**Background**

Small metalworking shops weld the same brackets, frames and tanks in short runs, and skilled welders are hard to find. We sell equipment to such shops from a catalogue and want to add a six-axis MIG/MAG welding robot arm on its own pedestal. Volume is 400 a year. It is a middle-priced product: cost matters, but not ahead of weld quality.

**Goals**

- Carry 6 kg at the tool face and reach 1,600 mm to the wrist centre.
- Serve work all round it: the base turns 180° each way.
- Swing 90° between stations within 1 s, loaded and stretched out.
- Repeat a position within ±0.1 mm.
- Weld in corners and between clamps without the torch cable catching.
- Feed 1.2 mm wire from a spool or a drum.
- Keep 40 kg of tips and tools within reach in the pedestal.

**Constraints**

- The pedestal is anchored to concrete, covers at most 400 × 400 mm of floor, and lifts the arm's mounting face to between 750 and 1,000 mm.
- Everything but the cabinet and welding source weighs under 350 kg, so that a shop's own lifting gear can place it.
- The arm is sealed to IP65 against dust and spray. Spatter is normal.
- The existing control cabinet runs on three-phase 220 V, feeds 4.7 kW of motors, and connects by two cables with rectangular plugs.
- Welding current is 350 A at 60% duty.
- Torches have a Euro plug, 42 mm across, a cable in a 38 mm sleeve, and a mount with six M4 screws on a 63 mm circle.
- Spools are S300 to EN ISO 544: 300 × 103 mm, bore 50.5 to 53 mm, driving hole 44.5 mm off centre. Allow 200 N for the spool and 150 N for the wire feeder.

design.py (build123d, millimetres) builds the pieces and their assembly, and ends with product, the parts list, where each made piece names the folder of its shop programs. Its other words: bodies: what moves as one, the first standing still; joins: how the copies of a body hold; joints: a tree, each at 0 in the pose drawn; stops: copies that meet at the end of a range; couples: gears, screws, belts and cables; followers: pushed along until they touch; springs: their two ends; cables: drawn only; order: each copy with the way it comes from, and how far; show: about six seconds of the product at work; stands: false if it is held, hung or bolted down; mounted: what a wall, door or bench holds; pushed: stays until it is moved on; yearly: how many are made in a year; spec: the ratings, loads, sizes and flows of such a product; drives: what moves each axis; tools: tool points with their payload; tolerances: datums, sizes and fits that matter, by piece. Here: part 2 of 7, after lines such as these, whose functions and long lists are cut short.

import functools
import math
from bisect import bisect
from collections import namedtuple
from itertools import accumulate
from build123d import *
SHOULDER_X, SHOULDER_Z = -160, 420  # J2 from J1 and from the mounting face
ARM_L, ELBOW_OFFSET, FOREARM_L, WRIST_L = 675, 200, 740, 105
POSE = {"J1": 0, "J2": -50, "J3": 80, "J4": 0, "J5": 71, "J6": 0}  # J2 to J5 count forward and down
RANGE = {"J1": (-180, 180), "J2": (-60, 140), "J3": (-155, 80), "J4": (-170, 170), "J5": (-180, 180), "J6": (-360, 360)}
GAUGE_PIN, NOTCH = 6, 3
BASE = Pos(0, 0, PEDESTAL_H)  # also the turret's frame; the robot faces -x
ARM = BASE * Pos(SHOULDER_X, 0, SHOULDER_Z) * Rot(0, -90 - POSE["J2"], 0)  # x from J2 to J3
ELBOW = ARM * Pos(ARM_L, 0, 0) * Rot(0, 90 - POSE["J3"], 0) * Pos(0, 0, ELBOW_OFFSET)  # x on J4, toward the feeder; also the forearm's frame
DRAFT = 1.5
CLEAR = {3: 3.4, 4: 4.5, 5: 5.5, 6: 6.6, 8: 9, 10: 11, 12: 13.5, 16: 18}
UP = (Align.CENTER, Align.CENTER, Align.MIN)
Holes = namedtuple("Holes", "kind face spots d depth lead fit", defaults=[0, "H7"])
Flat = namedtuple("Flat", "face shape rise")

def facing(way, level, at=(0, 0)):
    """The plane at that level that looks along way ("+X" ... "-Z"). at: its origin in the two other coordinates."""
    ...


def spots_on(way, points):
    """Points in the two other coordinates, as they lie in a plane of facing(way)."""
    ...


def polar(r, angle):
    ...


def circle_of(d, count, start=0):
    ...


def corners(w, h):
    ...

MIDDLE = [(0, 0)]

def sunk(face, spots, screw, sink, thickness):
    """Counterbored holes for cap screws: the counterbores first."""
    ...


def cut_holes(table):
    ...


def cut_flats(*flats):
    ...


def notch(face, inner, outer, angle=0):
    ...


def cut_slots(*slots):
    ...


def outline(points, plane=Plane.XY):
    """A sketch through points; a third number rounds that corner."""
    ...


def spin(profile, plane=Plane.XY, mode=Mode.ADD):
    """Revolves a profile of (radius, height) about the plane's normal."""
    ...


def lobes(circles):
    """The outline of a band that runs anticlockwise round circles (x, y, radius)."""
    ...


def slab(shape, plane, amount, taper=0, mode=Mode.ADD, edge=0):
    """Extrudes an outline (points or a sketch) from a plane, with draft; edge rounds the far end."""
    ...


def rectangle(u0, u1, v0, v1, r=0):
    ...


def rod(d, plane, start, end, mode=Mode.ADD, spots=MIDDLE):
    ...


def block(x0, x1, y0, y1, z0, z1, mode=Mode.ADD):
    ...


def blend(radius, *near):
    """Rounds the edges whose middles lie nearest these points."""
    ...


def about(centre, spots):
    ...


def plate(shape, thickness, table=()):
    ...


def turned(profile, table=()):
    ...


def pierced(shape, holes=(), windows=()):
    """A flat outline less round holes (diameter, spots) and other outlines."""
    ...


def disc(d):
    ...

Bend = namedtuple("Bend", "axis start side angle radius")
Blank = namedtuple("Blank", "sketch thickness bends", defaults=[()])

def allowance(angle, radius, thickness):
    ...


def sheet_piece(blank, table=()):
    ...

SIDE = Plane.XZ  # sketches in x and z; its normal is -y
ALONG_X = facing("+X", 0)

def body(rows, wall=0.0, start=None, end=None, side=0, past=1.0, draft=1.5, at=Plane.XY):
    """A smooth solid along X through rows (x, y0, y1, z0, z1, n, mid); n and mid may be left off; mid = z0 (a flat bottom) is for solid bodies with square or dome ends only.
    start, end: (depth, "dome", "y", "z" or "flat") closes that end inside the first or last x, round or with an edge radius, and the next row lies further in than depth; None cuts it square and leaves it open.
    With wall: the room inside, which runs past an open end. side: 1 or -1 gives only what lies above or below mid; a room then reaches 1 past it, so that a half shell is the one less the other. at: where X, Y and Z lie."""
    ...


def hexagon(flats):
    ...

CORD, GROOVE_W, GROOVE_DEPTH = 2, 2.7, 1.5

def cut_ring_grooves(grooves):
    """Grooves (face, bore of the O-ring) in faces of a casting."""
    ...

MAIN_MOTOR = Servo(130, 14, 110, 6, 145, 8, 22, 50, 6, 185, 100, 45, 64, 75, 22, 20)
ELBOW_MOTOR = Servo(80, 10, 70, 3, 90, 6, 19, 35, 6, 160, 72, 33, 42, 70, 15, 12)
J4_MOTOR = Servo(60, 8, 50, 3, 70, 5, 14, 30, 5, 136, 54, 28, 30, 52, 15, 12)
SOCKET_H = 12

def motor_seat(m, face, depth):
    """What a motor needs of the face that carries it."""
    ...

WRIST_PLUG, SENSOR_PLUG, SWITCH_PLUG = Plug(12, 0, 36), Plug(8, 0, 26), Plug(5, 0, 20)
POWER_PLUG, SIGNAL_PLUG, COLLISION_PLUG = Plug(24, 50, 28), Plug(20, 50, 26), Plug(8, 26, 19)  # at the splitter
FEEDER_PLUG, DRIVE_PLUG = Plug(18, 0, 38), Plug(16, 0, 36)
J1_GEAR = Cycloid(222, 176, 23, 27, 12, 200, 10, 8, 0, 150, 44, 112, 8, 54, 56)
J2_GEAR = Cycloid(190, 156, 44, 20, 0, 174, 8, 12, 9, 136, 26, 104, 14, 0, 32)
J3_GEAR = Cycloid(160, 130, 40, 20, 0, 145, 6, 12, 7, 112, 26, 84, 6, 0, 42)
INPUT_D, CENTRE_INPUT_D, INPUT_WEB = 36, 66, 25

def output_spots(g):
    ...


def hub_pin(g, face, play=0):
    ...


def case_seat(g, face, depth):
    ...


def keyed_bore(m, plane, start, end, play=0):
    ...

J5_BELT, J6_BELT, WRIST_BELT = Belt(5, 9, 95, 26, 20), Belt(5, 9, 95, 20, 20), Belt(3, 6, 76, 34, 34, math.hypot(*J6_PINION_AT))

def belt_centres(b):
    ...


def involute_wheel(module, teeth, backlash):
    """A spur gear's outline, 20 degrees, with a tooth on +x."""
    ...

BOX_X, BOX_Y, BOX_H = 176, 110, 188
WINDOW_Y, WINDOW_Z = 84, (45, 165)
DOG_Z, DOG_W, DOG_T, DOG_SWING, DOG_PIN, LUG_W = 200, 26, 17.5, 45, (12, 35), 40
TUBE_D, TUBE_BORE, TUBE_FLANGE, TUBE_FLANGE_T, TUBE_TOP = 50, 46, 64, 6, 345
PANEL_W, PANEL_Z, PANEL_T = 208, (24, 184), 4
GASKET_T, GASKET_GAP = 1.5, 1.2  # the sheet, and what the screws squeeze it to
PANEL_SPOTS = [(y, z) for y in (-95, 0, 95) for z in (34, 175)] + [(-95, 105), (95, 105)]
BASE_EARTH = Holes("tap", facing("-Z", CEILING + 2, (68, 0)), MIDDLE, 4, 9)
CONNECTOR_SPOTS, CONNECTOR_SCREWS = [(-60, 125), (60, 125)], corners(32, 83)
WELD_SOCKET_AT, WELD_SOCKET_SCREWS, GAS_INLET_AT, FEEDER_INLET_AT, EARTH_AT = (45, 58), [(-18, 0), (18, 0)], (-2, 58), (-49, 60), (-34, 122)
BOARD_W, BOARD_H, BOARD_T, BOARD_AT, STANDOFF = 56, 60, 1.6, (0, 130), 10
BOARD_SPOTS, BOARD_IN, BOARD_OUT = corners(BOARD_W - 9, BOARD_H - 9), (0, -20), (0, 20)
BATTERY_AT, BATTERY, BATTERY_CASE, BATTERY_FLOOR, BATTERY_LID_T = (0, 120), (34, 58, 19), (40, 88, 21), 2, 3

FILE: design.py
BATTERY_SCREWS, BATTERY_LEAD, BATTERY_LEAD_D, BATTERY_SNOUT = corners(31, 79), (0, -36), 7, 10
PANEL_PLACE = BASE * facing("+X", BOX_X + GASKET_GAP).location
PANEL_OUTLINE = rectangle(-PANEL_W / 2, PANEL_W / 2, *PANEL_Z, 6)


PANEL_SCREWS = Holes("drill", facing("+Z", PANEL_T), PANEL_SPOTS, CLEAR[5], PANEL_T)
PANEL_TAPS = [
    Holes("tap", facing("+Z", PANEL_T), [s for at in CONNECTOR_SPOTS for s in about(at, CONNECTOR_SCREWS)] + about(WELD_SOCKET_AT, WELD_SOCKET_SCREWS) + [EARTH_AT], 4, PANEL_T),
    Holes("tap", facing("+Z", PANEL_T), about(BOARD_AT, BOARD_SPOTS), 3, PANEL_T),
]


def connector_plate_blank():
    holes = [(CLEAR[5], PANEL_SPOTS), (22, [WELD_SOCKET_AT]), (12.5, [GAS_INLET_AT]), (SOCKET_NUT[0] + 0.5, [FEEDER_INLET_AT]), (CLEAR[3], about(BATTERY_AT, BATTERY_SCREWS)), (BATTERY_SNOUT + 0.5, about(BATTERY_AT, [BATTERY_LEAD]))]
    return Blank(pierced(PANEL_OUTLINE, holes, [[(*p, 3) for p in about(at, corners(35, 60))] for at in CONNECTOR_SPOTS]), PANEL_T)


def make_connector_plate():
    return sheet_piece(connector_plate_blank(), PANEL_TAPS)


def make_connector_gasket():
    return plate(pierced(PANEL_OUTLINE, [(CLEAR[5], PANEL_SPOTS)], [rectangle(-WINDOW_Y - 2, WINDOW_Y + 2, WINDOW_Z[0] - 2, WINDOW_Z[1] + 2, 6)]), GASKET_T)


CONNECTOR_FLANGE = Holes("drill", facing("+Z", 4), CONNECTOR_SCREWS, CLEAR[4], 4)
HOOD_SEAT, HOOD_TOP, HOOD_GLAND = 28, 88, 16
POWER_CODE, SIGNAL_CODE = (13, 28), (-13, 28)  # the inserts are of opposite gender, and a code pin keeps each hood off the other's housing


def make_base_connector(code):
    with BuildPart() as housing:
        slab(rectangle(-21.5, 21.5, -46.5, 46.5, 4), Plane.XY, CONNECTOR_FLANGE.depth)
        slab(rectangle(-20, 20, -36, 36, 4), Plane.XY, HOOD_SEAT)
        block(-16, 16, -28, 28, -16, 0)  # contact insert
        rod(4, Plane.XY, HOOD_SEAT, HOOD_SEAT + 12, spots=[code])
        for side in (1, -1):  # locking lever
            block(side * 20, side * 24, -30, 30, 12, 22)
        cut_holes([CONNECTOR_FLANGE])
    return housing.part


def make_connector_hood(code):
    with BuildPart() as hood:
        slab(rectangle(-21.5, 21.5, -37, 37, 5), Plane.XY.offset(HOOD_SEAT), HOOD_TOP - HOOD_SEAT, 2, edge=6)
        slab(about((0, 14), hexagon(30)), Plane.XY.offset(HOOD_TOP - 1), 8)
        rod(25, Plane.XY, HOOD_TOP, HOOD_TOP + HOOD_GLAND, spots=[(0, 14)])
        rod(4.5, Plane.XY, HOOD_SEAT, HOOD_SEAT + 13, Mode.SUBTRACT, [code])
    return hood.part


SOCKET_FLANGE = Holes("drill", facing("+Z", 4), WELD_SOCKET_SCREWS, CLEAR[4], 4)


@functools.cache
def make_welding_socket():
    with BuildPart() as socket:
        slab(lobes([(-18, 0, 6), (0, -1, 14), (18, 0, 6), (0, 1, 14)]), Plane.XY, 4)
        spin([(0, -9), (10.5, -9), (10.5, 0), (13, 0), (13, 26), (10, 30), (10, 38), (0, 38)])
        cut_holes([SOCKET_FLANGE])
    return socket.part


SOCKET_NUT, SOCKET_COLLAR, SOCKET_REACH = (16, 19, 3), 3, 14


@functools.cache
def make_feeder_socket():
    """A nut behind the wall draws its collar down on a seal."""
    r, collar, mouth = SOCKET_NUT[0] / 2, FEEDER_PLUG.d / 2 + 3, FEEDER_PLUG.d / 2
    return turned([(0, -SOCKET_REACH), (r, -SOCKET_REACH), (r, 0), (collar, 0), (collar, SOCKET_COLLAR), (mouth, SOCKET_COLLAR), (mouth, SOCKET_COLLAR + SOCKET_H), (0, SOCKET_COLLAR + SOCKET_H)])


def make_socket_cap():
    r, top = FEEDER_PLUG.d / 2, SOCKET_H + 2.5
    return turned([(r, 0), (r + 2.5, 0), (r + 2.5, top, 1), (0, top), (0, SOCKET_H + 0.5), (r, SOCKET_H + 0.5)])


BATTERY_OUTLINE = [(*corner, 4) for corner in corners(*BATTERY_CASE[:2])]
BATTERY_TAPS = [Holes("tap", face, BATTERY_SCREWS, 3, 7) for face in (facing("-Z", 0), facing("+Z", BATTERY_CASE[2]))]


def make_battery():
    return plate([(*corner, 3) for corner in corners(*BATTERY[:2])], BATTERY[2])


def make_battery_case():
    with BuildPart() as case:
        slab(BATTERY_OUTLINE, Plane.XY, BATTERY_CASE[2])
        slab([(*corner, 3) for corner in corners(BATTERY[0] + 0.2, BATTERY[1] + 0.2)], Plane.XY.offset(BATTERY_FLOOR), BATTERY[2], mode=Mode.SUBTRACT)
        slab(rectangle(-10, 10, BATTERY_LEAD[1] - 5, 0, 2), Plane.XY.offset(BATTERY_FLOOR), BATTERY[2], mode=Mode.SUBTRACT)  # room for the pack's plug
        rod(BATTERY_SNOUT, Plane.XY, -PANEL_T - 2, 0, Mode.ADD, [BATTERY_LEAD])  # takes the leads through the plate
        cut_holes([*BATTERY_TAPS, Holes("drill", facing("+Z", BATTERY_FLOOR), [BATTERY_LEAD], BATTERY_LEAD_D, BATTERY_FLOOR + PANEL_T + 2)])
    return case.part


def make_battery_lid():
    with BuildPart() as lid:
        slab(BATTERY_OUTLINE, Plane.XY, BATTERY_LID_T, edge=1)
        cut_holes([Holes("drill", facing("+Z", BATTERY_LID_T), BATTERY_SCREWS, CLEAR[3], BATTERY_LID_T)])
    return lid.part


BOARD_HOLES = Holes("drill", facing("+Z", BOARD_T), BOARD_SPOTS, 3.2, BOARD_T)
BOARD_PLACE = PANEL_PLACE * Pos(*BOARD_AT, -STANDOFF) * Rot(0, 180, 0)
CONNECTOR_PLACES = [PANEL_PLACE * Pos(*at, PANEL_T) for at in CONNECTOR_SPOTS]
WELD_SOCKET_PLACE, GAS_INLET_PLACE, FEEDER_INLET_PLACE, BATTERY_PLACE = [PANEL_PLACE * Pos(*at, PANEL_T) for at in (WELD_SOCKET_AT, GAS_INLET_AT, FEEDER_INLET_AT, BATTERY_AT)]
EARTH_PLACES = [PANEL_PLACE * Pos(*EARTH_AT, 0) * Rot(0, 180, 0) * Rot(0, 0, -90), BASE * BASE_EARTH.face.location]


def make_battery_board():
    return plate(rectangle(-BOARD_W / 2, BOARD_W / 2, -BOARD_H / 2, BOARD_H / 2), BOARD_T, [BOARD_HOLES])


# ---------------------------------------------------------------- turret and J1 drive
RING_Z, RING_R, WAIST_Z, BODY_R, BODY_TOP, DECK_Z = 240, 111, 272, 116, 324, 348
GEAR_ROOM_R, GEAR_ROOM_TOP = 84, 322
MODULE, PINION_TEETH, CENTRE_TEETH, BACKLASH = 1.5, 29, 105, 0.06
J1_MOTOR_ANGLE = -86
J1_MOTOR_AT = polar(MODULE * (PINION_TEETH + CENTRE_TEETH) / 2, J1_MOTOR_ANGLE)
BLOCK_X, BLOCK_Y, BLOCK_BOTTOM, SPOOL_PAD_X = (-62, 88), -168, 269, 85
SHOULDER_R, CASE_SEAT_Y, J2_MOTOR_Y, J2_PAD = 98, 76, -22, 140
LUG_X, LUG_BOTTOM = (-192, -148), 247
EYES = [((-168, 529), 18), ((-196, 524), 9)]
# End stops of J2 and J3: a cast lug of the lower arm, faced with a buffer block, meets a cast lug of turret or elbow just past the range
Stop = namedtuple("Stop", "r width y")  # radius and width of the buffer, and how far in the arm's lug reaches
J2_STOP, J3_STOP, J2_STOP_ANGLES, J3_STOP_ANGLE = Stop(114, 24, 66), Stop(97, 20, 81), (-48, -92), 127.5
STOP_HALF, STOP_Y, STOP_PAST, ARM_LUG_T, BUFFER_T, BUFFER_PLATE = 16, 96, 2, 32, 15, 3
J1_BEARING, J1_SEAL = (60, 78, 10), (50, 62, 7)
SHOULDER = (SHOULDER_X, SHOULDER_Z)
SPOOL_SPOTS = [(y, z) for y in (-116, -94) for z in (290, 314)]
J1_UNIT = BASE * Pos(0, 0, RING_Z) * Rot(180, 0, 0)
J1_MOTOR = BASE * Pos(*J1_MOTOR_AT, DECK_Z) * Rot(0, 180, 0)
J2_UNIT = BASE * facing("+Y", CASE_SEAT_Y, SHOULDER).location
J2_MOTOR = BASE * facing("+Y", J2_MOTOR_Y, SHOULDER).location
J1_BEARING_Z = GEAR_ROOM_TOP + 1
J1_SHOULDER_Z = J1_BEARING_Z + J1_BEARING[2] + 1  # the reducer locates the sleeve, so this bearing's outer ring floats
J1_SEAL_Z = J1_SHOULDER_Z + 1 + J1_SEAL[2]
TOWER_SPOTS, TOWER_GROOVE = [(-40, -20), (40, -20), (0, 43)], (facing("+Z", DECK_Z), 56)  # the cable tower's screws, and the O-ring under its foot
J1_PORT = Holes("port", facing("+Z", DECK_Z - 14, (0, 64)), MIDDLE, 10, DECK_Z - 14 - GEAR_ROOM_TOP)
J2_PORTS = [Holes("port", face, MIDDLE, 10, 24) for face in (facing("+Z", SHOULDER_Z + SHOULDER_R - 3, (SHOULDER_X, 18)), facing("+X", SHOULDER_X + SHOULDER_R - 3, (24, SHOULDER_Z)))]  # outlet and inlet


def spot_faced(port, rise):
    """A grease port in a cast face that stands at most so far above it."""
    return [Holes("flat", port.face.offset(rise), MIDDLE, 16, rise), port]


DECK_X, DECK_Y = (BLOCK_X[0] - 4, SHOULDER[0] + SHOULDER_R + 4, BLOCK_X[1] + 16), (BLOCK_Y - 14, 62)  # it steps in beside the shoulder
DECK = Flat(facing("+Z", DECK_Z), [(DECK_X[0], DECK_Y[0], 11), (DECK_X[2], DECK_Y[0], 11), (DECK_X[2], DECK_Y[1], 11), (DECK_X[1], DECK_Y[1], 11), (DECK_X[1], -25), (DECK_X[0], -45, 11)], 10)
SPOOL_PAD = Flat(facing("+X", SPOOL_PAD_X), rectangle(BLOCK_Y - 14, -79, BLOCK_BOTTOM - 14, DECK_Z + 16, 11), 5)
TURRET_FIXTURE = Holes("drill", facing("-Z", RING_Z), spots_on("-Z", [polar(98, angle) for angle in (0, 45, 90)]), 8, 92)  # for the screws of the milling fixture
TURRET_NOTCH = notch(facing("-Z", RING_Z), RING_R - 4, RING_R + 3)
TURRET_HOLES = [
    TURRET_FIXTURE,
    *case_seat(J1_GEAR, facing("-Z", RING_Z), 24),
    Holes("seat", facing("-Z", GEAR_ROOM_TOP), MIDDLE, J1_BEARING[1], J1_SHOULDER_Z - GEAR_ROOM_TOP, 0.5),
    Holes("flat", facing("-Z", J1_SHOULDER_Z), MIDDLE, J1_SEAL[1] + 10, 1),
    Holes("seat", facing("-Z", J1_SHOULDER_Z + 1), MIDDLE, J1_SEAL[1], J1_SEAL[2], 0.5),
    Holes("tap", facing("+Z", DECK_Z), TOWER_SPOTS, 5, 11),
    Holes("ream", facing("+Y", STOP_Y, SHOULDER), spots_on("+Y", [polar(J2_STOP.r, J2_STOP_ANGLES[0])]), GAUGE_PIN, 10),
    Holes("flat", facing("+Z", DECK_Z), MIDDLE, TUBE_D + 2, 8),
    *motor_seat(MAIN_MOTOR, facing("+Z", DECK_Z, J1_MOTOR_AT), 21),
    Holes("flat", facing("+Z", DECK_Z - MAIN_MOTOR.rise - 1, J1_MOTOR_AT), MIDDLE, 52, 57),
    *case_seat(J2_GEAR, facing("+Y", CASE_SEAT_Y, SHOULDER), 24),
    *motor_seat(MAIN_MOTOR, facing("-Y", J2_MOTOR_Y, SHOULDER), 19),
    Holes("flat", facing("-Y", J2_MOTOR_Y + MAIN_MOTOR.rise + 1, SHOULDER), MIDDLE, 48, 15),
    Holes("tap", facing("+X", SPOOL_PAD_X), SPOOL_SPOTS, 8, 19),
    *[Holes("drill", facing("-Y", -18), [at], d, 18) for at, d in EYES],
    *spot_faced(J1_PORT, 5), *spot_faced(J2_PORTS[0], 4), *spot_faced(J2_PORTS[1], 4),
]


def swung(centre, angle, points):
    """Points (outward, anticlockwise) beside the ray from a joint at that angle."""
    return [(*about(centre, [polar(math.hypot(u, v), angle + math.degrees(math.atan2(v, u)))])[0], *r) for u, v, *r in points]


def stop_lug(centre, stop, angle):
    """At that angle about a joint, on a root that ties it to the reducer's housing."""
    lean = STOP_Y * math.tan(math.radians(DRAFT))
    half = stop.width / 2 + 1 + lean
    slab(swung(centre, angle, rectangle(stop.r - half, stop.r + half, -STOP_HALF - lean, STOP_HALF + lean, 4)), SIDE, -STOP_Y, DRAFT)
    slab(swung(centre, angle, rectangle(stop.r - 28, stop.r, -STOP_HALF - 2, STOP_HALF + 2, 4)), SIDE, 3 - CASE_SEAT_Y, DRAFT)


@functools.cache
def turret_skin():
    x, z = SHOULDER
    with BuildPart() as skin:
        spin([(0, RING_Z), (RING_R, RING_Z), (RING_R, WAIST_Z), (BODY_R, WAIST_Z + 3), (BODY_R, BODY_TOP, 10), (50, DECK_Z - 8), (46, DECK_Z + 2), (0, DECK_Z + 4)])
        slab([(BLOCK_X[0] - 2, BLOCK_BOTTOM - 1, 5), (BLOCK_X[1] + 2, BLOCK_BOTTOM - 1, 5), (BLOCK_X[1] + 2, DECK_Z + 6, 5), (BLOCK_X[0] - 2, DECK_Z + 6, 5)], SIDE, -BLOCK_Y, 1.1, edge=2)  # J1 gear case
        spin([(0, J2_MOTOR_Y + 6), (SHOULDER_R - 16, J2_MOTOR_Y + 6, 10), (SHOULDER_R - 0.3, -4, 8), (SHOULDER_R, 0), (SHOULDER_R - 1.5, CASE_SEAT_Y), (0, CASE_SEAT_Y)], facing("+Y", 0, SHOULDER))
        slab([(*p, 14) for p in about(SHOULDER, corners(J2_PAD, J2_PAD))], SIDE, -J2_MOTOR_Y, DRAFT)
        web = [(x - 74, z - 58), (-174, 282, 30), (-100, WAIST_Z + 3), (-40, WAIST_Z + 3), (-40, DECK_Z - 6), (x + 80, z - 45)]
        slab(web, SIDE, -58, DRAFT)
        slab([(x - 70, z - 64, 3), (-174, 282, 30), (-100, WAIST_Z + 3, 20), (-40, WAIST_Z + 3, 5), (-40, DECK_Z - 6, 5), (x + 50, z - 72, 5)], SIDE, 14, DRAFT)
        loft([outline([(-222, 346, 3), (-172, 285, 25), (-100, 277, 10), (-60, 277, 3), (-60, 338, 3)], SIDE.offset(13)), outline([(-112, 324, 3), (-100, 296, 25), (-84, 285, 10), (-50, 285, 3), (-50, 324, 3)], SIDE.offset(78))], ruled=True)  # cheek
        for side in (1, -1):
            slab(rectangle(*LUG_X, LUG_BOTTOM, 320, 4), SIDE, side * LUG_W / 2, DRAFT)
        slab([(-212, 490), (-208, 538, 12), (-165, 552, 22), (-112, 495)], SIDE, 18, DRAFT)  # lifting eye
        blend(6, (BLOCK_X[0], -98, 296), (BLOCK_X[1], -75, 296))  # gear case to body
        blend(3, (22, -109, BLOCK_BOTTOM))
        blend(6, (-140, 58, 325))  # web to shoulder
        blend(4, (x, J2_MOTOR_Y + 6, z + J2_PAD / 2))  # motor pad
        blend(6, (15, 48, DECK_Z - 8))
        blend(5, (-100, 58, 296))  # web to body
        for angle in J2_STOP_ANGLES:
            stop_lug(SHOULDER, J2_STOP, angle)
    return skin.part


@functools.cache
def turret_rooms():
    """: the gear rooms of J1 and J2, with their core prints."""
    with BuildPart() as rooms:
        spin([(0, RING_Z - 45), (GEAR_ROOM_R + 1, RING_Z - 45), (GEAR_ROOM_R + 1, RING_Z + 20), (GEAR_ROOM_R, GEAR_ROOM_TOP, 4), (0, GEAR_ROOM_TOP)])
        slab(rectangle(-140, -60, -20, 40, 12), Plane.XY.offset(292), GEAR_ROOM_TOP - 292)
        spin([(0, 0), (J2_GEAR.spigot / 2 - 6, 0, 6), (J2_GEAR.spigot / 2 - 3, CASE_SEAT_Y + 50), (0, CASE_SEAT_Y + 50)], facing("+Y", 0, SHOULDER))
    return rooms.part


def make_turret():
    with BuildPart() as turret:
        add(turret_skin())
        add(turret_rooms(), mode=Mode.SUBTRACT)
        cut_flats(DECK, SPOOL_PAD)
        cut_holes(TURRET_HOLES)
        cut_ring_grooves([TOWER_GROOVE])
        cut_slots(TURRET_NOTCH)
    return turret.part


# The cable tower stands on J1, behind the motor. It shuts the tube's mouth and grips the harness, which twists freely from there to the clip in the base
TOWER_D, TOWER_WALL, TOWER_H, TOWER_FOOT, TOWER_BACK, TOWER_SEAL = 60, 5, 122, 8, -32.5, (46, 16)
LOOP_D, LOOP_CLIP_AT, LOOP_CLIP_Y = 35, (28, 82), 52
TOWER_SCREWS = sunk(facing("+Z", TOWER_FOOT + 3), TOWER_SPOTS, 5, 3, TOWER_FOOT + 3)
TOWER_MOUTH = Holes("flat", facing("+Z", TOWER_H), MIDDLE, TOWER_SEAL[0], TOWER_SEAL[1] + 2, 1)
TOWER_TAP = Holes("tap", facing("+Y", LOOP_CLIP_Y, LOOP_CLIP_AT), MIDDLE, 6, 14)
TOWER_PLACE = BASE * Pos(0, 0, DECK_Z)


@functools.cache
def tower_skin():
    (x, z), top = LOOP_CLIP_AT, TOWER_FOOT + 3
    with BuildPart() as skin:
        slab([(-50, TOWER_BACK, 6), (50, TOWER_BACK, 6), (51, 0), (22, 52, 20), (-22, 52, 20), (-51, 0)], Plane.XY, top)
        for side in (1, -1):
            split(bisect_by=Plane((0, 0, top), z_dir=(0, *polar(1, 90 - side * DRAFT))), keep=Keep.BOTTOM)
        rod(TOWER_D, Plane.XY, 0, TOWER_H)
        slab(rectangle(x - 16, x + 11, z - 12, z + 12, 4), SIDE, -LOOP_CLIP_Y, DRAFT)  # lug for the J2 loop's clip
    return skin.part


@functools.cache
def tower_room():
    """With the core's prints."""
    r, mouth, neck = TOWER_D / 2 - TOWER_WALL, TOWER_SEAL[0] / 2 - 2, TOWER_H - TOWER_SEAL[1]
    with BuildPart() as room:
        spin([(0, -25), (r, -25), (r, neck - 6), (mouth, neck + 6), (mouth, TOWER_H + 25), (0, TOWER_H + 25)])
    return room.part


def make_cable_tower():
    with BuildPart() as tower:
        add(tower_skin())
        add(tower_room(), mode=Mode.SUBTRACT)
        cut_holes([*TOWER_SCREWS, TOWER_MOUTH, TOWER_TAP])
    return tower.part


# The J1 gears, their sleeve and its bearing
GEAR_Z, GEAR_W = 299, 18
GEAR_SPOTS, GEAR_SPACER = circle_of(78, 6), (J1_BEARING[0], 65, J1_BEARING_Z - GEAR_Z - GEAR_W)
GEAR_SCREWS = sunk(facing("+Z", GEAR_W), GEAR_SPOTS, 5, 6, GEAR_W)
GEAR_FIXTURE = Holes("drill", facing("+Z", GEAR_W), circle_of(128, 4, 45), CLEAR[6], GEAR_W)  # for the milling fixture
GEAR_TIP = MODULE * (CENTRE_TEETH + 2) / 2
GEAR_PROFILE = [(J1_BEARING[0] / 2 + 0.5, 0), (GEAR_TIP, 0), (GEAR_TIP, GEAR_W), (J1_BEARING[0] / 2, GEAR_W), (J1_BEARING[0] / 2, 0.5)]
GEAR_PLACE = BASE * Pos(0, 0, GEAR_Z) * Rot(0, 0, J1_MOTOR_ANGLE + 180 / CENTRE_TEETH)
SLEEVE_HOLES = [Holes("tap", facing("+Z", 0), GEAR_SPOTS, 5, 10)]
PINION_L, PINION_W, PINION_HUB = MAIN_MOTOR.reach - MAIN_MOTOR.rise - 1, 22, 35
PINION_TIP = MODULE * (PINION_TEETH + 2) / 2
PINION_PROFILE = [(MAIN_MOTOR.shaft / 2 + 0.5, 0), (PINION_HUB / 2 - 0.5, 0), (PINION_HUB / 2, 0.5), (PINION_HUB / 2, PINION_L - PINION_W), (PINION_TIP, PINION_L - PINION_W), (PINION_TIP, PINION_L), (MAIN_MOTOR.shaft / 2, PINION_L), (MAIN_MOTOR.shaft / 2, 0.5)]
J1_ROTOR = J1_MOTOR * Rot(0, 0, -J1_MOTOR_ANGLE)
PINION_PLACE = J1_ROTOR * Pos(0, 0, MAIN_MOTOR.rise + 2)


def make_j1_reducer_input():
    low, bore, r, seat = RING_Z - 10 - GEAR_Z, TUBE_D / 2 + 1.5, CENTRE_INPUT_D / 2, J1_BEARING[0] / 2
    top = J1_BEARING_Z + J1_BEARING[2] - GEAR_Z
    return turned([(bore, low), (r, low), (r, low + 15), (r + 2.7, low + 15), (r + 2.7, low + 20), (r, low + 20), (r, -10), (46, -10), (46, 0), (seat, 0), (seat, top - 0.5), (seat - 0.5, top), (bore, top)], SLEEVE_HOLES)


def make_centre_gear():
    with BuildPart() as gear:
        slab(involute_wheel(MODULE, CENTRE_TEETH, BACKLASH), Plane.XY, GEAR_W)
        cut_holes([Holes("seat", facing("-Z", 0), MIDDLE, J1_BEARING[0], GEAR_W, 0.5), *GEAR_SCREWS, GEAR_FIXTURE])
    return gear.part


def make_j1_pinion():
    with BuildPart() as pinion:
        slab(involute_wheel(MODULE, PINION_TEETH, BACKLASH), Plane.XY.offset(PINION_L - PINION_W), PINION_W)
        spin([*PINION_PROFILE[:4], (MAIN_MOTOR.shaft / 2, PINION_L - PINION_W), PINION_PROFILE[-1]])
        keyed_bore(MAIN_MOTOR, Plane.XY, 0, PINION_L)
    return pinion.part


# ---------------------------------------------------------------- lower arm, in the frame ARM
ARM_Y, ARM_PARTING, ARM_WALL = 104, 135, 6
ARM_SECTIONS = [(-96, 96, 184), (20, 96, 184), (80, 84, 183), (150, 65, 181), (240, 57, 179), (400, 53, 176), (540, 54, 174), (610, 70, 173), (660, 81, 172), (757, 82, 172)]  # x, half width, far side
HUB_Y, OUTPUT_Y, HUB_FLOOR, HUB_RELIEF = 99, CASE_SEAT_Y + J2_GEAR.top, 124, 40
OPENING_R, COVER_Y, COVER_D, COVER_T, COVER_SPOTS = 64, 184, 156, 3, circle_of(142, 4, 45)
ARM_SEAL_D, ARM_WAYS = 40, {"arm power": (13, (-4.5, 8)), "arm signal": (10, (8, 6.5)), "welding": (15, (4, -6.5)), "gas": (6, (-7, -10.5)), "feeder": (9, (-10.5, -2.5))}
HUBS = [((0, 0), J2_GEAR), ((ARM_L, 0), J3_GEAR)]


def j2_lug_angle(lug, j2):
    """Where a lug of the turret lies, seen from the arm."""
    return J2_STOP_ANGLES[lug] - 90 - j2


def j3_lug_angle(j3):
    return J3_STOP_ANGLE - 90 + j3


# The arm's lugs: joint, stop, angle of the lug that it meets, on which side of that it stands, and how far its ear runs on for the gauge pin's hole
ArmLug = namedtuple("ArmLug", "at stop angle side ear")
ARM_LUGS = [
    ArmLug((0, 0), J2_STOP, j2_lug_angle(0, RANGE["J2"][0] - STOP_PAST), 1, 66), ArmLug((0, 0), J2_STOP, j2_lug_angle(1, RANGE["J2"][1] + STOP_PAST), -1, 6),
    ArmLug((ARM_L, 0), J3_STOP, j3_lug_angle(RANGE["J3"][1] + STOP_PAST), 1, 46), ArmLug((ARM_L, 0), J3_STOP, j3_lug_angle(RANGE["J3"][0] - STOP_PAST), -1, 6),
]
GAUGE_SPOTS = [polar(J2_STOP.r, j2_lug_angle(0, POSE["J2"])), *about((ARM_L, 0), [polar(J3_STOP.r, j3_lug_angle(POSE["J3"]))])]
GAUGE_HOLES = Holes("ream", facing("-Y", HUB_Y), GAUGE_SPOTS, GAUGE_PIN, ARM_PARTING - HUB_Y)
ARM_FIXTURE = Holes("drill", GAUGE_HOLES.face, [spot for lug, offsets in ((ARM_LUGS[0], (-10, 5, 20)), (ARM_LUGS[2], (8, 20))) for spot in swung(lug.at, lug.angle, [(lug.stop.r + 4, v) for v in offsets])],
                    CLEAR[6], GAUGE_HOLES.depth)  # for the screws of the milling fixture


def buffer_seat(lug):
    """The drafted face of an arm's lug; its x points outward."""
    y = (lug.stop.y + STOP_Y) / 2
    (x, z), = swung(lug.at, lug.angle, [(lug.stop.r, lug.side * (STOP_HALF + BUFFER_T + (STOP_Y - y) * math.tan(math.radians(DRAFT))))])
    u, v = polar(1, lug.angle)
    return Plane((x, y, z), x_dir=(u, 0, v), z_dir=(lug.side * v, -math.tan(math.radians(DRAFT)), -lug.side * u))


BUFFER_TAPS = [Holes("tap", buffer_seat(lug), MIDDLE, 4, 12) for lug in ARM_LUGS]
HUB_PINS = [hub_pin(g, facing("-Y", OUTPUT_Y, at)) for at, g in HUBS]
HUB_BOLTS = [sunk(facing("+Y", HUB_FLOOR, at), output_spots(g), 10, 2, HUB_FLOOR - OUTPUT_Y) for at, g in HUBS]
HUB_SEATS = [Holes("seat", facing("-Y", HUB_Y, at), MIDDLE, g.output, OUTPUT_Y - HUB_Y, 0.5) for at, g in HUBS]
HUB_RELIEFS = [Holes("flat", facing("-Y", OUTPUT_Y, at), MIDDLE, HUB_RELIEF, 0.5) for at, _ in HUBS]
COVER_TAPS = [Holes("tap", facing("+Y", COVER_Y, at), COVER_SPOTS, 5, 11) for at, _ in HUBS]
ARM_HOLES = [*HUB_SEATS, *HUB_RELIEFS, *HUB_PINS, GAUGE_HOLES, ARM_FIXTURE, *HUB_BOLTS[0], *HUB_BOLTS[1], *COVER_TAPS]


def arm_loft(wall=0):
    rows = [(x, -w, w, ARM_Y, far, 5, ARM_PARTING) for x, w, far in ARM_SECTIONS]
    return body(rows, wall, start=(ARM_SECTIONS[0][1], "z"), end=(ARM_SECTIONS[-1][1], "z"), at=facing("+Y", 0))


LUG_FACE = STOP_HALF + BUFFER_T - (ARM_PARTING - STOP_Y) * math.tan(math.radians(DRAFT))
LUG_BACK, LUG_SWEEP = LUG_FACE + ARM_LUG_T + 2, 20  # the back is swept in, to stay inside the circle that the face runs on


def lug_outline(lug):
    inner, outer = lug.stop.r - lug.stop.width / 2 - 3, lug.stop.r + lug.stop.width / 2 + 3
    return swung(lug.at, lug.angle, [(u, lug.side * v, 2.5) for u, v in ((inner, LUG_FACE), (outer, LUG_FACE), (outer - LUG_SWEEP, LUG_BACK), (inner - LUG_SWEEP, LUG_BACK))])


def ear_outline(lug):
    """The solid ear that ties a lug to its hub."""
    inner, outer, start = lug.stop.r - 64, lug.stop.r + lug.stop.width / 2 + 5, LUG_FACE - lug.ear
    return swung(lug.at, lug.angle, [(u, lug.side * v, 6) for u, v in ((inner, start - 12), (outer, start), (outer, LUG_FACE + 2), (outer - LUG_SWEEP, LUG_BACK + 3), (inner - LUG_SWEEP, LUG_BACK - 2))])


@functools.cache
def arm_skin():
    with BuildPart() as skin:
        add(arm_loft())
        for at, g in HUBS:
            spin([(0, HUB_Y), (g.output / 2 + 9, HUB_Y), (g.output / 2 + 10, ARM_PARTING), (0, ARM_PARTING)], facing("+Y", 0, at))
            spin([(0, ARM_PARTING - 4), (COVER_D / 2 + 2, ARM_PARTING - 4), (COVER_D / 2 + 0.5, COVER_Y), (0, COVER_Y)], facing("+Y", 0, at))
        for lug in ARM_LUGS:
            slab(ear_outline(lug), SIDE.offset(-ARM_PARTING), ARM_PARTING - HUB_Y, DRAFT)
            slab(lug_outline(lug), SIDE.offset(-ARM_PARTING), ARM_PARTING - lug.stop.y, DRAFT)
    return skin.part

@functools.cache
def arm_room():
    """: the cable way, with the core's prints in the two openings."""
    with BuildPart() as room:
        add(arm_loft(ARM_WALL))
        for at, g in HUBS:
            hub = facing("+Y", 0, at)
            spin([(0, HUB_Y), (g.output / 2 + 14, HUB_Y), (g.output / 2 + 2, HUB_FLOOR), (0, HUB_FLOOR)], hub, Mode.SUBTRACT)
            spin([(OPENING_R - 1, COVER_Y - 20), (COVER_D / 2 + 1, COVER_Y - 24), (COVER_D / 2 + 1, COVER_Y), (OPENING_R - 1, COVER_Y)], hub, Mode.SUBTRACT)
            spin([(0, HUB_FLOOR + 8), (OPENING_R, HUB_FLOOR + 8), (OPENING_R, COVER_Y + 2), (OPENING_R - 3, COVER_Y + 40), (0, COVER_Y + 40)], hub)
        for lug in ARM_LUGS:
            slab(ear_outline(lug), SIDE.offset(-HUB_Y), HUB_Y - HUB_FLOOR + 2, mode=Mode.SUBTRACT)
    return room.part


def make_lower_arm():
    with BuildPart() as arm:
        add(arm_skin())
        add(arm_room(), mode=Mode.SUBTRACT)
        cut_holes([*ARM_HOLES, *BUFFER_TAPS])
    return arm.part


@functools.cache
def make_stop_buffer(stop):
    """Polyurethane, cast on a steel plate that its screw clamps."""
    return plate([(*corner, 1) for corner in corners(stop.width, STOP_Y - stop.y)], BUFFER_T, sunk(facing("+Z", BUFFER_T), MIDDLE, 4, BUFFER_T - BUFFER_PLATE, BUFFER_T))


COVER_PLACES = [ARM * facing("+Y", COVER_Y, at).location for at, _ in HUBS]
COVER_SCREWS = Holes("drill", facing("+Z", COVER_T + GASKET_GAP), COVER_SPOTS, CLEAR[5], COVER_T)


def make_arm_cover():
    return plate(pierced(disc(COVER_D), [(CLEAR[5], COVER_SPOTS), (ARM_SEAL_D, MIDDLE)]), COVER_T)


def make_arm_gasket():
    return plate(pierced(disc(COVER_D), [(CLEAR[5], COVER_SPOTS), (2 * OPENING_R, MIDDLE)]), GASKET_T)


# ---------------------------------------------------------------- elbow and J4 drive, in the frame ELBOW
J3_AT, J3_BOSS_R, J3_MOTOR_Y, NECK_Y = (0, -ELBOW_OFFSET), 83, -12, 50
NOSE_X, BACK_X, NOSE_R, BELL_R, LABEL_PAD = -160, -12, 80, 117, 3
BELL = [(0, NOSE_X), (NOSE_R, NOSE_X), (97, -105, 30), (BELL_R, -75, 25), (BELL_R, BACK_X, 2), (0, BACK_X)]
J4_BEARING, J4_BEARING_X, J4_FRONT_SEAL, J4_REAR_SEAL = (80, 120, 16), -155, (90, 110, 12), (70, 90, 10)
J4_RING_R, J4_RING_X, J4_FLANGE_X, J4_BORE = 82, -108.5, -92, 58
J4_PINION_AT, PINION_BEARING, PINION_SEAL, PINION_BEARING_Z, PINION_SPAN = (-120, -42), (25, 47, 12), (22, 35, 7), -140, 28
# The pinion's bearings stand back to back, the upper one close under the teeth. A lock nut clamps their inner rings, and the two spacers, ground as a pair, set the preload.
# The motor's shaft has play in the pinion, so its key passes torque and no side load
INNER_SPACER, OUTER_SPACER, LOCK_NUT, MOTOR_PLAY = (25.1, 31, PINION_SPAN), (41, 46.8, PINION_SPAN), (25, 38, 7), 0.1
# Picked shims set the hypoid mesh: one on the spindle's shoulder the backlash, one over the pinion's bearings its depth; with the one under them the motor plate clamps their outer rings
SPINDLE_SHIM, PINION_SHIM = (80.1, 89, 0.5), (40, 46.5, 0.5)
PINION_COLLAR = PINION_BEARING_Z + 2 * PINION_BEARING[2] + PINION_SPAN
PINION_SHOULDER = PINION_COLLAR + PINION_SHIM[2]
J4_BOSS_R, J4_PAD, J4_PAD_Z, J4_PLATE_T = 38, 80, -150, 22
REAR_SPIGOT, REAR_SPOTS, NOSE_SPOTS, J4_PLATE_SPOTS = 190, circle_of(210, 6), circle_of(138, 8, 22.5), circle_of(66, 4)
FEEDER_SPOTS = about(J3_AT, [polar(68, angle) for angle in (4, 38, 72)])
SPLITTER_SPOTS = about(J3_AT, [polar(72, angle) for angle in (230, 258)])
J3_PORTS = Holes("port", facing("-Y", J3_MOTOR_Y, J3_AT), [(-50, 0), (10, -50)], 10, 23)  # outlet and inlet
J4_PORT = Holes("tap", facing("-Y", -68, (-98, -78)), MIDDLE, 6, 11)
J3_UNIT = ELBOW * facing("+Y", CASE_SEAT_Y, J3_AT).location
J3_MOTOR = ELBOW * facing("+Y", J3_MOTOR_Y, J3_AT).location
J4_AXIS = ELBOW * ALONG_X.location
J4_PINION_PLACE = ELBOW * Pos(*J4_PINION_AT, 0)
J4_PLATE_PLACE = J4_PINION_PLACE * Pos(0, 0, J4_PAD_Z - J4_PLATE_T)

J4_FLAT = Flat(facing("-Z", J4_PAD_Z, J4_PINION_AT), [(-54, 54, 11), (-54, -54, 11), (10, -54, 11), (54, -10, 11), (54, 54, 11)], 5)
ELBOW_CLIP, NECK_TAP = 30, Holes("tap", facing("-X", NOSE_X + 6, (16, -122)), MIDDLE, 6, 14)  # a clip here and one on the rear cover end the J3 loops
NECK_MIDDLE, REAR_MIDDLE = (1, 7.5), (-1.5, -5)  # of the two bundles, in the arm's cable seal
NECK_WAYS, REAR_WAYS = [{name: (ARM_WAYS[name][0], about(ARM_WAYS[name][1], [(-u, -v)])[0]) for name in names}
                        for (u, v), names in ((NECK_MIDDLE, ("arm power", "arm signal")), (REAR_MIDDLE, ("welding", "gas", "feeder")))]
NECK_FLAT = Flat(NECK_TAP.face, rectangle(-13, 48, -12, 12, 11), 5)
ELBOW_FIXTURE = Holes("drill", facing("-X", NOSE_X), NOSE_SPOTS[::2], 4.2, 42)  # four of the taps run through, for the milling fixture; their screws are set in sealant
ELBOW_HOLES = [
    *case_seat(J3_GEAR, facing("+Y", CASE_SEAT_Y, J3_AT), 18),
    *motor_seat(ELBOW_MOTOR, facing("-Y", J3_MOTOR_Y, J3_AT), 14),
    Holes("flat", facing("-Y", J3_MOTOR_Y + ELBOW_MOTOR.rise + 1, J3_AT), MIDDLE, 40, 18), J3_PORTS,
    Holes("tap", facing("-Y", J3_MOTOR_Y), FEEDER_SPOTS, 8, 19),
    Holes("tap", facing("-Y", J3_MOTOR_Y), SPLITTER_SPOTS, 5, 13),
    Holes("flat", J4_PORT.face.offset(10), MIDDLE, 10, 10), J4_PORT, Holes("drill", J4_PORT.face, MIDDLE, 5, 38),
    Holes("seat", facing("-X", NOSE_X), MIDDLE, J4_BEARING[1], J4_BEARING_X + J4_BEARING[2] - NOSE_X, 0.5),
    Holes("tap", facing("-X", NOSE_X), NOSE_SPOTS, 5, 14), ELBOW_FIXTURE,
    Holes("seat", facing("+X", BACK_X), MIDDLE, REAR_SPIGOT, 9, 1),
    Holes("tap", facing("+X", BACK_X), REAR_SPOTS, 5, 12),
    Holes("ream", facing("+Y", STOP_Y, J3_AT), spots_on("+Y", [polar(J3_STOP.r, J3_STOP_ANGLE)]), GAUGE_PIN, 10), NECK_TAP,
    Holes("seat", facing("-Z", J4_PAD_Z, J4_PINION_AT), MIDDLE, PINION_BEARING[1], PINION_SHOULDER - J4_PAD_Z, 0.5),
    Holes("flat", facing("-Z", PINION_SHOULDER, J4_PINION_AT), MIDDLE, PINION_SHIM[0], 1.5),
    Holes("flat", facing("-Z", PINION_SHOULDER + 1.5, J4_PINION_AT), MIDDLE, 30, 60),
    Holes("tap", facing("-Z", J4_PAD_Z, J4_PINION_AT), J4_PLATE_SPOTS, 5, 12),
]


@functools.cache
def elbow_skin():
    x, y = J4_PINION_AT
    with BuildPart() as skin:
        slab([(NOSE_X + 6, 10, 4), (-84, 16, 4), (-84, 86, 4), (NOSE_X + 6, 68, 4)], SIDE, BELL_R + LABEL_PAD, DRAFT)
        spin([(r and r + LABEL_PAD, *rest) for r, *rest in BELL], ALONG_X, Mode.INTERSECT)
        spin(BELL, ALONG_X)
        spin([(0, J3_MOTOR_Y), (J3_BOSS_R - 0.4, J3_MOTOR_Y), (J3_BOSS_R, 0), (J3_BOSS_R - 2, CASE_SEAT_Y), (0, CASE_SEAT_Y)], facing("+Y", 0, J3_AT))
        neck = [(NOSE_X + 3, -50), (NOSE_X + 3, -146, 10), (-100, -146, 12), (-72, -200), (0, -200), (-20, -125, 8), (-20, -50)]
        slab(neck, SIDE, -NECK_Y, DRAFT, edge=6)
        slab([(x - J4_BOSS_R + 1, 0), (x - J4_BOSS_R + 2.5, y - J4_BOSS_R, J4_BOSS_R - 3), (x + J4_BOSS_R, y - J4_BOSS_R, J4_BOSS_R - 3), (x + J4_BOSS_R + 2, 0)], Plane.XY.offset(J4_PAD_Z + 8), 100)
        slab(rectangle(NOSE_X + 0.5, x + J4_PAD / 2 + 2, J4_PAD_Z - 4, J4_PAD_Z + 20, 5), SIDE, J4_PAD / 2 - y, 1.2, edge=4)
        stop_lug(J3_AT, J3_STOP, J3_STOP_ANGLE)
        slab([(-146, -92, 8), (-146, -135, 8), (-88, -135, 8), (-88, -112, 8), (-108, -92, 8)], SIDE.offset(-NECK_Y - 1), NECK_Y - 9, 2, Mode.SUBTRACT)
    return skin.part


@functools.cache
def elbow_rooms():
    """: the gear rooms of J4 and J3 and the pinion's way, with their core prints."""
    with BuildPart() as rooms:
        spin([(0, NOSE_X - 40), (53, NOSE_X - 40), (53, -136), (J4_RING_R + 3, J4_RING_X - 4, 4), (J4_RING_R + 4, -96), (104, -72, 10), (104, -46, 8), (REAR_SPIGOT / 2 - 3, -30), (REAR_SPIGOT / 2 - 3, BACK_X + 45), (0, BACK_X + 45)], ALONG_X)
        spin([(0, J4_PAD_Z - 36), (20, J4_PAD_Z - 36), (20, PINION_SHOULDER - 3.5), (12, PINION_SHOULDER - 1.5), (12, -30), (0, -30)], Plane((*J4_PINION_AT, 0)))
        spin([(0, 10), (J3_GEAR.spigot / 2 - 6, 10, 5), (J3_GEAR.spigot / 2 - 3, CASE_SEAT_Y + 45), (0, CASE_SEAT_Y + 45)], facing("+Y", 0, J3_AT))
    return rooms.part


def make_elbow():
    with BuildPart() as elbow:
        add(elbow_skin())
        add(elbow_rooms(), mode=Mode.SUBTRACT)
        cut_flats(J4_FLAT, NECK_FLAT)
        cut_holes(ELBOW_HOLES)
    return elbow.part


# Round pieces on J4: their z is the elbow's x
RETAINER_X, ROOT_X, SPINDLE_END = -170, -172, 4
ROOT_PCD, ROOT_PIN, ROOT_PIN_DEPTH = 68, (6, 30), 7  # the dowel passes the output ring, and clocks the forearm to the spindle
ROOT_SPOTS, ROOT_PIN_AT, RING_SPOTS = circle_of(ROOT_PCD, 8, 22.5), (ROOT_PCD / 2, 0), circle_of(103, 8)
REAR_SCREWS = sunk(facing("+Z", 0), REAR_SPOTS, 5, 5.5, -BACK_X)
REAR_PORTS = Holes("port", facing("+Z", 0), circle_of(156, 2, 90), 10, -BACK_X)  # vent and drain of the J4 grease
REAR_TAP, REAR_CLIP_TURN = Holes("tap", facing("+Z", 0, polar(104, 30)), MIDDLE, 6, -BACK_X), -45
REAR_HOLES = [*REAR_SCREWS, REAR_PORTS, REAR_TAP]
REAR_GROOVE, RETAINER_GROOVE = [(x, x + GROOVE_W) for x in (BACK_X - 5.5, NOSE_X + 0.8)]
REAR_PROFILE = [(J4_REAR_SEAL[1] / 2 + 0.5, 0), (BELL_R - 5, 0), (BELL_R - 2, -3), (BELL_R - 2, BACK_X), (REAR_SPIGOT / 2, BACK_X), (REAR_SPIGOT / 2, BACK_X - 7.5), (REAR_SPIGOT / 2 - 0.5, BACK_X - 8),
                (REAR_SPIGOT / 2 - 7, BACK_X - 8), (REAR_SPIGOT / 2 - 7, BACK_X, 1), (38, BACK_X), (38, -J4_REAR_SEAL[2]), (J4_REAR_SEAL[1] / 2, -J4_REAR_SEAL[2]), (J4_REAR_SEAL[1] / 2, -0.5)]
NOSE_SCREWS = sunk(facing("-Z", RETAINER_X), NOSE_SPOTS, 5, 5.5, NOSE_X - RETAINER_X)
RETAINER_NOTCH = notch(facing("-Z", RETAINER_X), NOSE_R - 8, NOSE_R)
RETAINER_PROFILE = [(J4_FRONT_SEAL[1] / 2 + 0.5, RETAINER_X), (NOSE_R - 3, RETAINER_X), (NOSE_R - 2, RETAINER_X + 1), (NOSE_R - 2, NOSE_X - 0.2), (J4_BEARING[1] / 2 - 0.06, NOSE_X - 0.2), (J4_BEARING[1] / 2 - 0.06, J4_BEARING_X - 0.5),
                    (J4_BEARING[1] / 2 - 0.5, J4_BEARING_X), (52, J4_BEARING_X), (52, RETAINER_X + J4_FRONT_SEAL[2]), (J4_FRONT_SEAL[1] / 2, RETAINER_X + J4_FRONT_SEAL[2]), (J4_FRONT_SEAL[1] / 2, RETAINER_X + 0.5)]
SPINDLE_X, SPINDLE_R, SPINDLE_SHOULDER = J4_BEARING_X - 4, J4_FRONT_SEAL[0] / 2, J4_BEARING_X + J4_BEARING[2] + SPINDLE_SHIM[2]
SPINDLE_MOUTH = (62, SPINDLE_END - 15)  # bore and floor of the cable seal's seat
SEAL_LEAD = (2.1, 4.5)  # 25 degrees, on the ends that pass a lip seal (DIN 3760)
RING_SCREWS = Holes("drill", facing("+Z", J4_FLANGE_X + 10), RING_SPOTS, CLEAR[6], 10)
SPINDLE_HOLES = [Holes("tap", facing("-Z", SPINDLE_X), ROOT_SPOTS, 6, 12), Holes("ream", facing("-Z", SPINDLE_X), [ROOT_PIN_AT], ROOT_PIN[0], ROOT_PIN_DEPTH), RING_SCREWS]
SPINDLE_PROFILE = [(J4_BORE / 2 + 0.5, SPINDLE_X), (J4_BEARING[0] / 2 - 0.5, SPINDLE_X), (J4_BEARING[0] / 2, SPINDLE_X + 0.5), (J4_BEARING[0] / 2, SPINDLE_SHOULDER), (SPINDLE_R - 0.5, SPINDLE_SHOULDER),
                   (SPINDLE_R - 0.5, J4_RING_X), (SPINDLE_R, J4_RING_X + 1), (SPINDLE_R, J4_FLANGE_X), (58, J4_FLANGE_X), (58, J4_FLANGE_X + 10), (J4_REAR_SEAL[0] / 2, J4_FLANGE_X + 10, 2),
                   (J4_REAR_SEAL[0] / 2, SPINDLE_END - SEAL_LEAD[1]), (J4_REAR_SEAL[0] / 2 - SEAL_LEAD[0], SPINDLE_END), (SPINDLE_MOUTH[0] / 2 + 0.7, SPINDLE_END), (SPINDLE_MOUTH[0] / 2, SPINDLE_END - 0.7),
                   (SPINDLE_MOUTH[0] / 2, SPINDLE_MOUTH[1]), (J4_BORE / 2, SPINDLE_MOUTH[1] - 4), (J4_BORE / 2, SPINDLE_X + 0.5)]
OUTPUT_RING_X = ROOT_X - 2
OUTPUT_RING_HOLES = [Holes("drill", facing("-Z", OUTPUT_RING_X), [*ROOT_SPOTS, ROOT_PIN_AT], CLEAR[6], J4_BEARING_X - OUTPUT_RING_X)]
OUTPUT_RING_PROFILE = [(J4_BORE / 2, OUTPUT_RING_X), (SPINDLE_R - 0.5, OUTPUT_RING_X), (SPINDLE_R, OUTPUT_RING_X + 0.5), (SPINDLE_R, J4_BEARING_X - SEAL_LEAD[1]), (SPINDLE_R - SEAL_LEAD[0], J4_BEARING_X),
                       (J4_BEARING[0] / 2 + 0.5, J4_BEARING_X), (J4_BEARING[0] / 2, J4_BEARING_X - 0.5), (J4_BEARING[0] / 2, SPINDLE_X - 0.5), (J4_BORE / 2, SPINDLE_X - 0.5)]


def make_rear_cover():
    with BuildPart() as cover:
        spin(REAR_PROFILE)
        spin(rectangle(REAR_SPIGOT / 2 - GROOVE_DEPTH, REAR_SPIGOT / 2 + 1, *REAR_GROOVE), mode=Mode.SUBTRACT)
        cut_holes(REAR_HOLES)
    return cover.part


def make_j4_retainer():
    with BuildPart() as retainer:
        spin(RETAINER_PROFILE)
        spin(rectangle(J4_BEARING[1] / 2 - GROOVE_DEPTH, J4_BEARING[1] / 2 + 1, *RETAINER_GROOVE), mode=Mode.SUBTRACT)
        cut_holes(NOSE_SCREWS)
        cut_slots(RETAINER_NOTCH)
    return retainer.part


def make_j4_spindle():
    return turned(SPINDLE_PROFILE, SPINDLE_HOLES)


def make_output_ring():
    return turned(OUTPUT_RING_PROFILE, OUTPUT_RING_HOLES)


J4_RING_TAPS = Holes("tap", facing("+Z", J4_FLANGE_X), RING_SPOTS, 6, 12)


def make_j4_ring_gear():
    return turned([(SPINDLE_R, J4_FLANGE_X), (J4_RING_R, J4_FLANGE_X), (J4_RING_R, J4_RING_X), (58, J4_RING_X), (58, J4_FLANGE_X - 12), (SPINDLE_R, J4_FLANGE_X - 12)], [J4_RING_TAPS])


LOCK_THREAD = (LOCK_NUT[0], PINION_BEARING_Z - LOCK_NUT[2] - 1, PINION_BEARING_Z + 0.5, 1.5)  # d, from, to, pitch


def make_j4_pinion():
    """Its z is the elbow's."""
    motor, r, land, start = J4_PAD_Z - J4_PLATE_T, PINION_BEARING[0] / 2, PINION_SEAL[0] / 2, LOCK_THREAD[1]
    with BuildPart() as pinion:
        spin([(0, motor + 6), (land - 0.7, motor + 6), (land, motor + 7.5), (land, start - 1), (r - 1, start - 1), (r, start), (r, PINION_COLLAR), (14.5, PINION_COLLAR), (14.5, PINION_COLLAR + 3),
              (11, PINION_COLLAR + 9), (11, -70), (10, -42), (0, -42)])
        keyed_bore(J4_MOTOR, Plane.XY, motor, motor + J4_MOTOR.reach + 1, MOTOR_PLAY)
    return pinion.part


def make_lock_nut():
    """DIN 981, KM5."""
    d, outside, width = LOCK_NUT
    with BuildPart() as nut:
        spin([(d / 2, 0), (outside / 2, 0), (outside / 2, width - 1.7), (16, width), (d / 2, width)])
        with PolarLocations(outside / 2, 4):
            Box(4, 5, width, align=UP, mode=Mode.SUBTRACT)
    return nut.part


# The plate between elbow and J4 motor; the motor's face is z = 0
J4_PLATE_OUTLINE = [(-J4_PAD / 2, J4_PAD / 2, 5), (-J4_PAD / 2, -J4_PAD / 2, 5), (J4_PAD / 2, -J4_PAD / 2, 5), (J4_PAD / 2, 22, 5), (22, J4_PAD / 2, 5)]
J4_PLATE_NOSE = PINION_BEARING_Z - PINION_SHIM[2] - J4_PAD_Z
J4_PLATE_SCREWS = sunk(facing("-Z", 0), J4_PLATE_SPOTS, 5, 5.5, J4_PLATE_T)
BRACKET_SPOTS = [(12, 12), (28, 12)]
J4_PLATE_HOLES = [
    *J4_PLATE_SCREWS, *motor_seat(J4_MOTOR, facing("-Z", 0), 11),
    Holes("seat", facing("-Z", J4_MOTOR.rise + 1), MIDDLE, PINION_SEAL[1], 7 - J4_MOTOR.rise + PINION_SEAL[2], 0.5),
    Holes("flat", facing("-Z", 8 + PINION_SEAL[2]), MIDDLE, 28, 4),
    Holes("flat", facing("+Z", J4_PLATE_T + J4_PLATE_NOSE), MIDDLE, PINION_SHIM[0], 14),
    Holes("tap", facing("-Y", -J4_PAD / 2), BRACKET_SPOTS, 4, 9),
]


def make_j4_motor_plate():
    r, top = PINION_BEARING[1] / 2, J4_PLATE_T + J4_PLATE_NOSE
    with BuildPart() as flange:
        slab(J4_PLATE_OUTLINE, Plane.XY, J4_PLATE_T)
        spin([(0, J4_PLATE_T), (r, J4_PLATE_T), (r, top - 0.5), (r - 0.5, top), (0, top)])
        cut_holes(J4_PLATE_HOLES)
    return flange.part


# The wrist motors' power cables part at a connector on an angle bracket
BRACKET_T, BRACKET_TOP, HARNESS_PLUG_AT = 2, 23, (60, -22)
BRACKET_PLACE = J4_PLATE_PLACE * facing("-Y", -J4_PAD / 2).location
HARNESS_PLUG_PLACE = J4_PLATE_PLACE * Pos(HARNESS_PLUG_AT[0], HARNESS_PLUG_AT[1] - J4_PAD / 2, BRACKET_TOP + 2 * BRACKET_T)


def connector_bracket_blank():
    level = BRACKET_TOP + allowance(90, BRACKET_T, BRACKET_T) - 2 * BRACKET_T
    u, v = HARNESS_PLUG_AT[0], level - HARNESS_PLUG_AT[1]
    shape = [(0, 5, 3), (38, 5, 3), (38, level + 5.5, 1), (u + 18, level + 5.5, 3), (u + 18, v + 18, 10), (u - 18, v + 18, 10), (0, level + 16, 6)]
    return Blank(pierced(shape, [(CLEAR[4], BRACKET_SPOTS), (20.5, [(u, v)])]), BRACKET_T, [Bend("Y", BRACKET_TOP, 1, 90, BRACKET_T)])


def make_connector_bracket():
    return sheet_piece(connector_bracket_blank())


def make_harness_socket():
    return turned([(0, -18), (10, -18), (10, 0), (15, 0), (15, 4), (13.5, 5), (13.5, 26), (15, 27), (15, 36), (10, 42), (0, 42)])


def make_harness_plug():
    top = -BRACKET_T
    return turned([(0, -19), (10, -19), (10, top), (15, top), (15, -24), (13, -26), (13, -52), (11, -54), (11, -70), (0, -70)])


SPLITTER_BOX, SPLITTER_SCREWS = (-80, -4, -316, -278), Holes("drill", facing("-Y", J3_MOTOR_Y - 4), SPLITTER_SPOTS, CLEAR[5], 4)
SPLITTER_SOCKETS = {  # face, plug, and the way it points
    "arm power": (facing("+Y", J3_MOTOR_Y, (-62, -298)), POWER_PLUG, 205), "arm signal": (facing("+Y", J3_MOTOR_Y, (-19, -300)), SIGNAL_PLUG, 140),
    "wrist signal": (facing("+Z", SPLITTER_BOX[3], (-68, -36)), WRIST_PLUG, 0), "collision": (facing("+Z", SPLITTER_BOX[3], (-30, -36)), COLLISION_PLUG, 0),
}


def make_splitter():
    x0, x1, z0, z1 = SPLITTER_BOX
    with BuildPart() as box:
        slab(rectangle(x0, x1 - 4, z0, -247, 4), facing("-Y", J3_MOTOR_Y), 4)
        slab(rectangle(*SPLITTER_BOX, 4), facing("-Y", J3_MOTOR_Y), 48, edge=3)
        for face, size, _ in SPLITTER_SOCKETS.values():
            rod(size.d, face, 0, SOCKET_H)
        cut_holes([SPLITTER_SCREWS])
    return box.part


# ---------------------------------------------------------------- forearm, in the frame ELBOW
SEAM_X, INNER_Y, OUTER_Y, FOREARM_HALF, ROOT_R = -620, 58, 110, 64, 74
FOREARM_SECTIONS = [(SEAM_X - 8, 170, FOREARM_HALF, 6), (-440, 170, FOREARM_HALF, 6), (-320, 160, 66, 4.5), (-260, 112, 72, 2.8), (-215, 78, ROOT_R, 2.05), (ROOT_X + 6, ROOT_R, ROOT_R, 2)]  # x, far side, half height, fullness
SCOOP = [(-680, -100), (-284, -100), (-298, -20, 150), (-360, INNER_Y - 2, 80), (-680, INNER_Y - 2)]
SCOOP_RIM, RIM_R = [(-509, 56, 64), (-364, 48, 65), (-329, 18, 66), (-302, -23, 66), (-289, -72, 29)], 4
SCOOP_R, SCOOP_FLOOR, SEAM_LAND = 56, -192, 40
CHANNEL_X, CHANNEL_Y, CHANNEL_HALF = (-606, -318), 64, 53
LEDGE_X, LEDGE_Z, LEDGE_Y, MOTOR_Z, GEARBOX_HALF = (-590, -525), 43, 103, 22, 17
J5_BELT_Y, J6_BELT_Y = 116, 131.75
# The torch cable runs through J4 in a guide tube that turns with the forearm, and whose bore passes the cable's Euro plug.
# The wrist motors' cables lie still between tube and spindle, and pass behind the tube's flange into the channel but for the flange
GUIDE_TUBE, GUIDE_TUBE_X, SHIELD_X, SHIELD_R, SHIELD_T = (43, 45), (-238, 40), -243, 53.5, 3
WRIST_WAY_R, WRIST_WAY_ANGLE = (GUIDE_TUBE[1] + J4_BORE) / 4, 215
WRIST_WAYS = {"J5 encoder": (4.5, -20), "J5 power": (6, -7.5), "J6 power": (6, 7.5), "J6 encoder": (4.5, 20)}  # diameter, angle from the middle of the row
PASSAGE, PASSAGE_HALF = [(-256, 65), (-256, 86), (-246, 86), (-222, 69), (-208, 52), (-238, 52), (-238, 60), (-243, 65)], 13
J5_AT = (-FOREARM_L, 0)
SEAM_SPOTS, SEAM_DOWELS = [(y, side * z) for y, z in ((83, 10.5), (93.5, 26)) for side in (-1, 1)], [(86, -42), (80, 42)]
LID_SPOTS = [(x, z) for x in (-335, -425, -515, -600) for z in (-58, 58)] + [(-309, 0)]
WRIST_LID_SPOTS = [(-665, -58), (-665, 58)] + about(J5_AT, [polar(58, angle) for angle in (90, 150, 210, 270)])


def side_belt(b, y, z):
    """The frame of a belt from the J5 axis to a gearbox at height z."""
    return ELBOW * facing("+Y", y, J5_AT).location * Rot(0, 0, -math.degrees(math.asin(z / belt_centres(b))))


J5_BELT_PLACE, J6_BELT_PLACE = side_belt(J5_BELT, J5_BELT_Y, -MOTOR_Z), side_belt(J6_BELT, J6_BELT_Y, MOTOR_Z)
GEARBOX_AT = [(math.sqrt(belt_centres(b) ** 2 - z * z) - FOREARM_L, z) for b, z in ((J5_BELT, -MOTOR_Z), (J6_BELT, MOTOR_Z))]
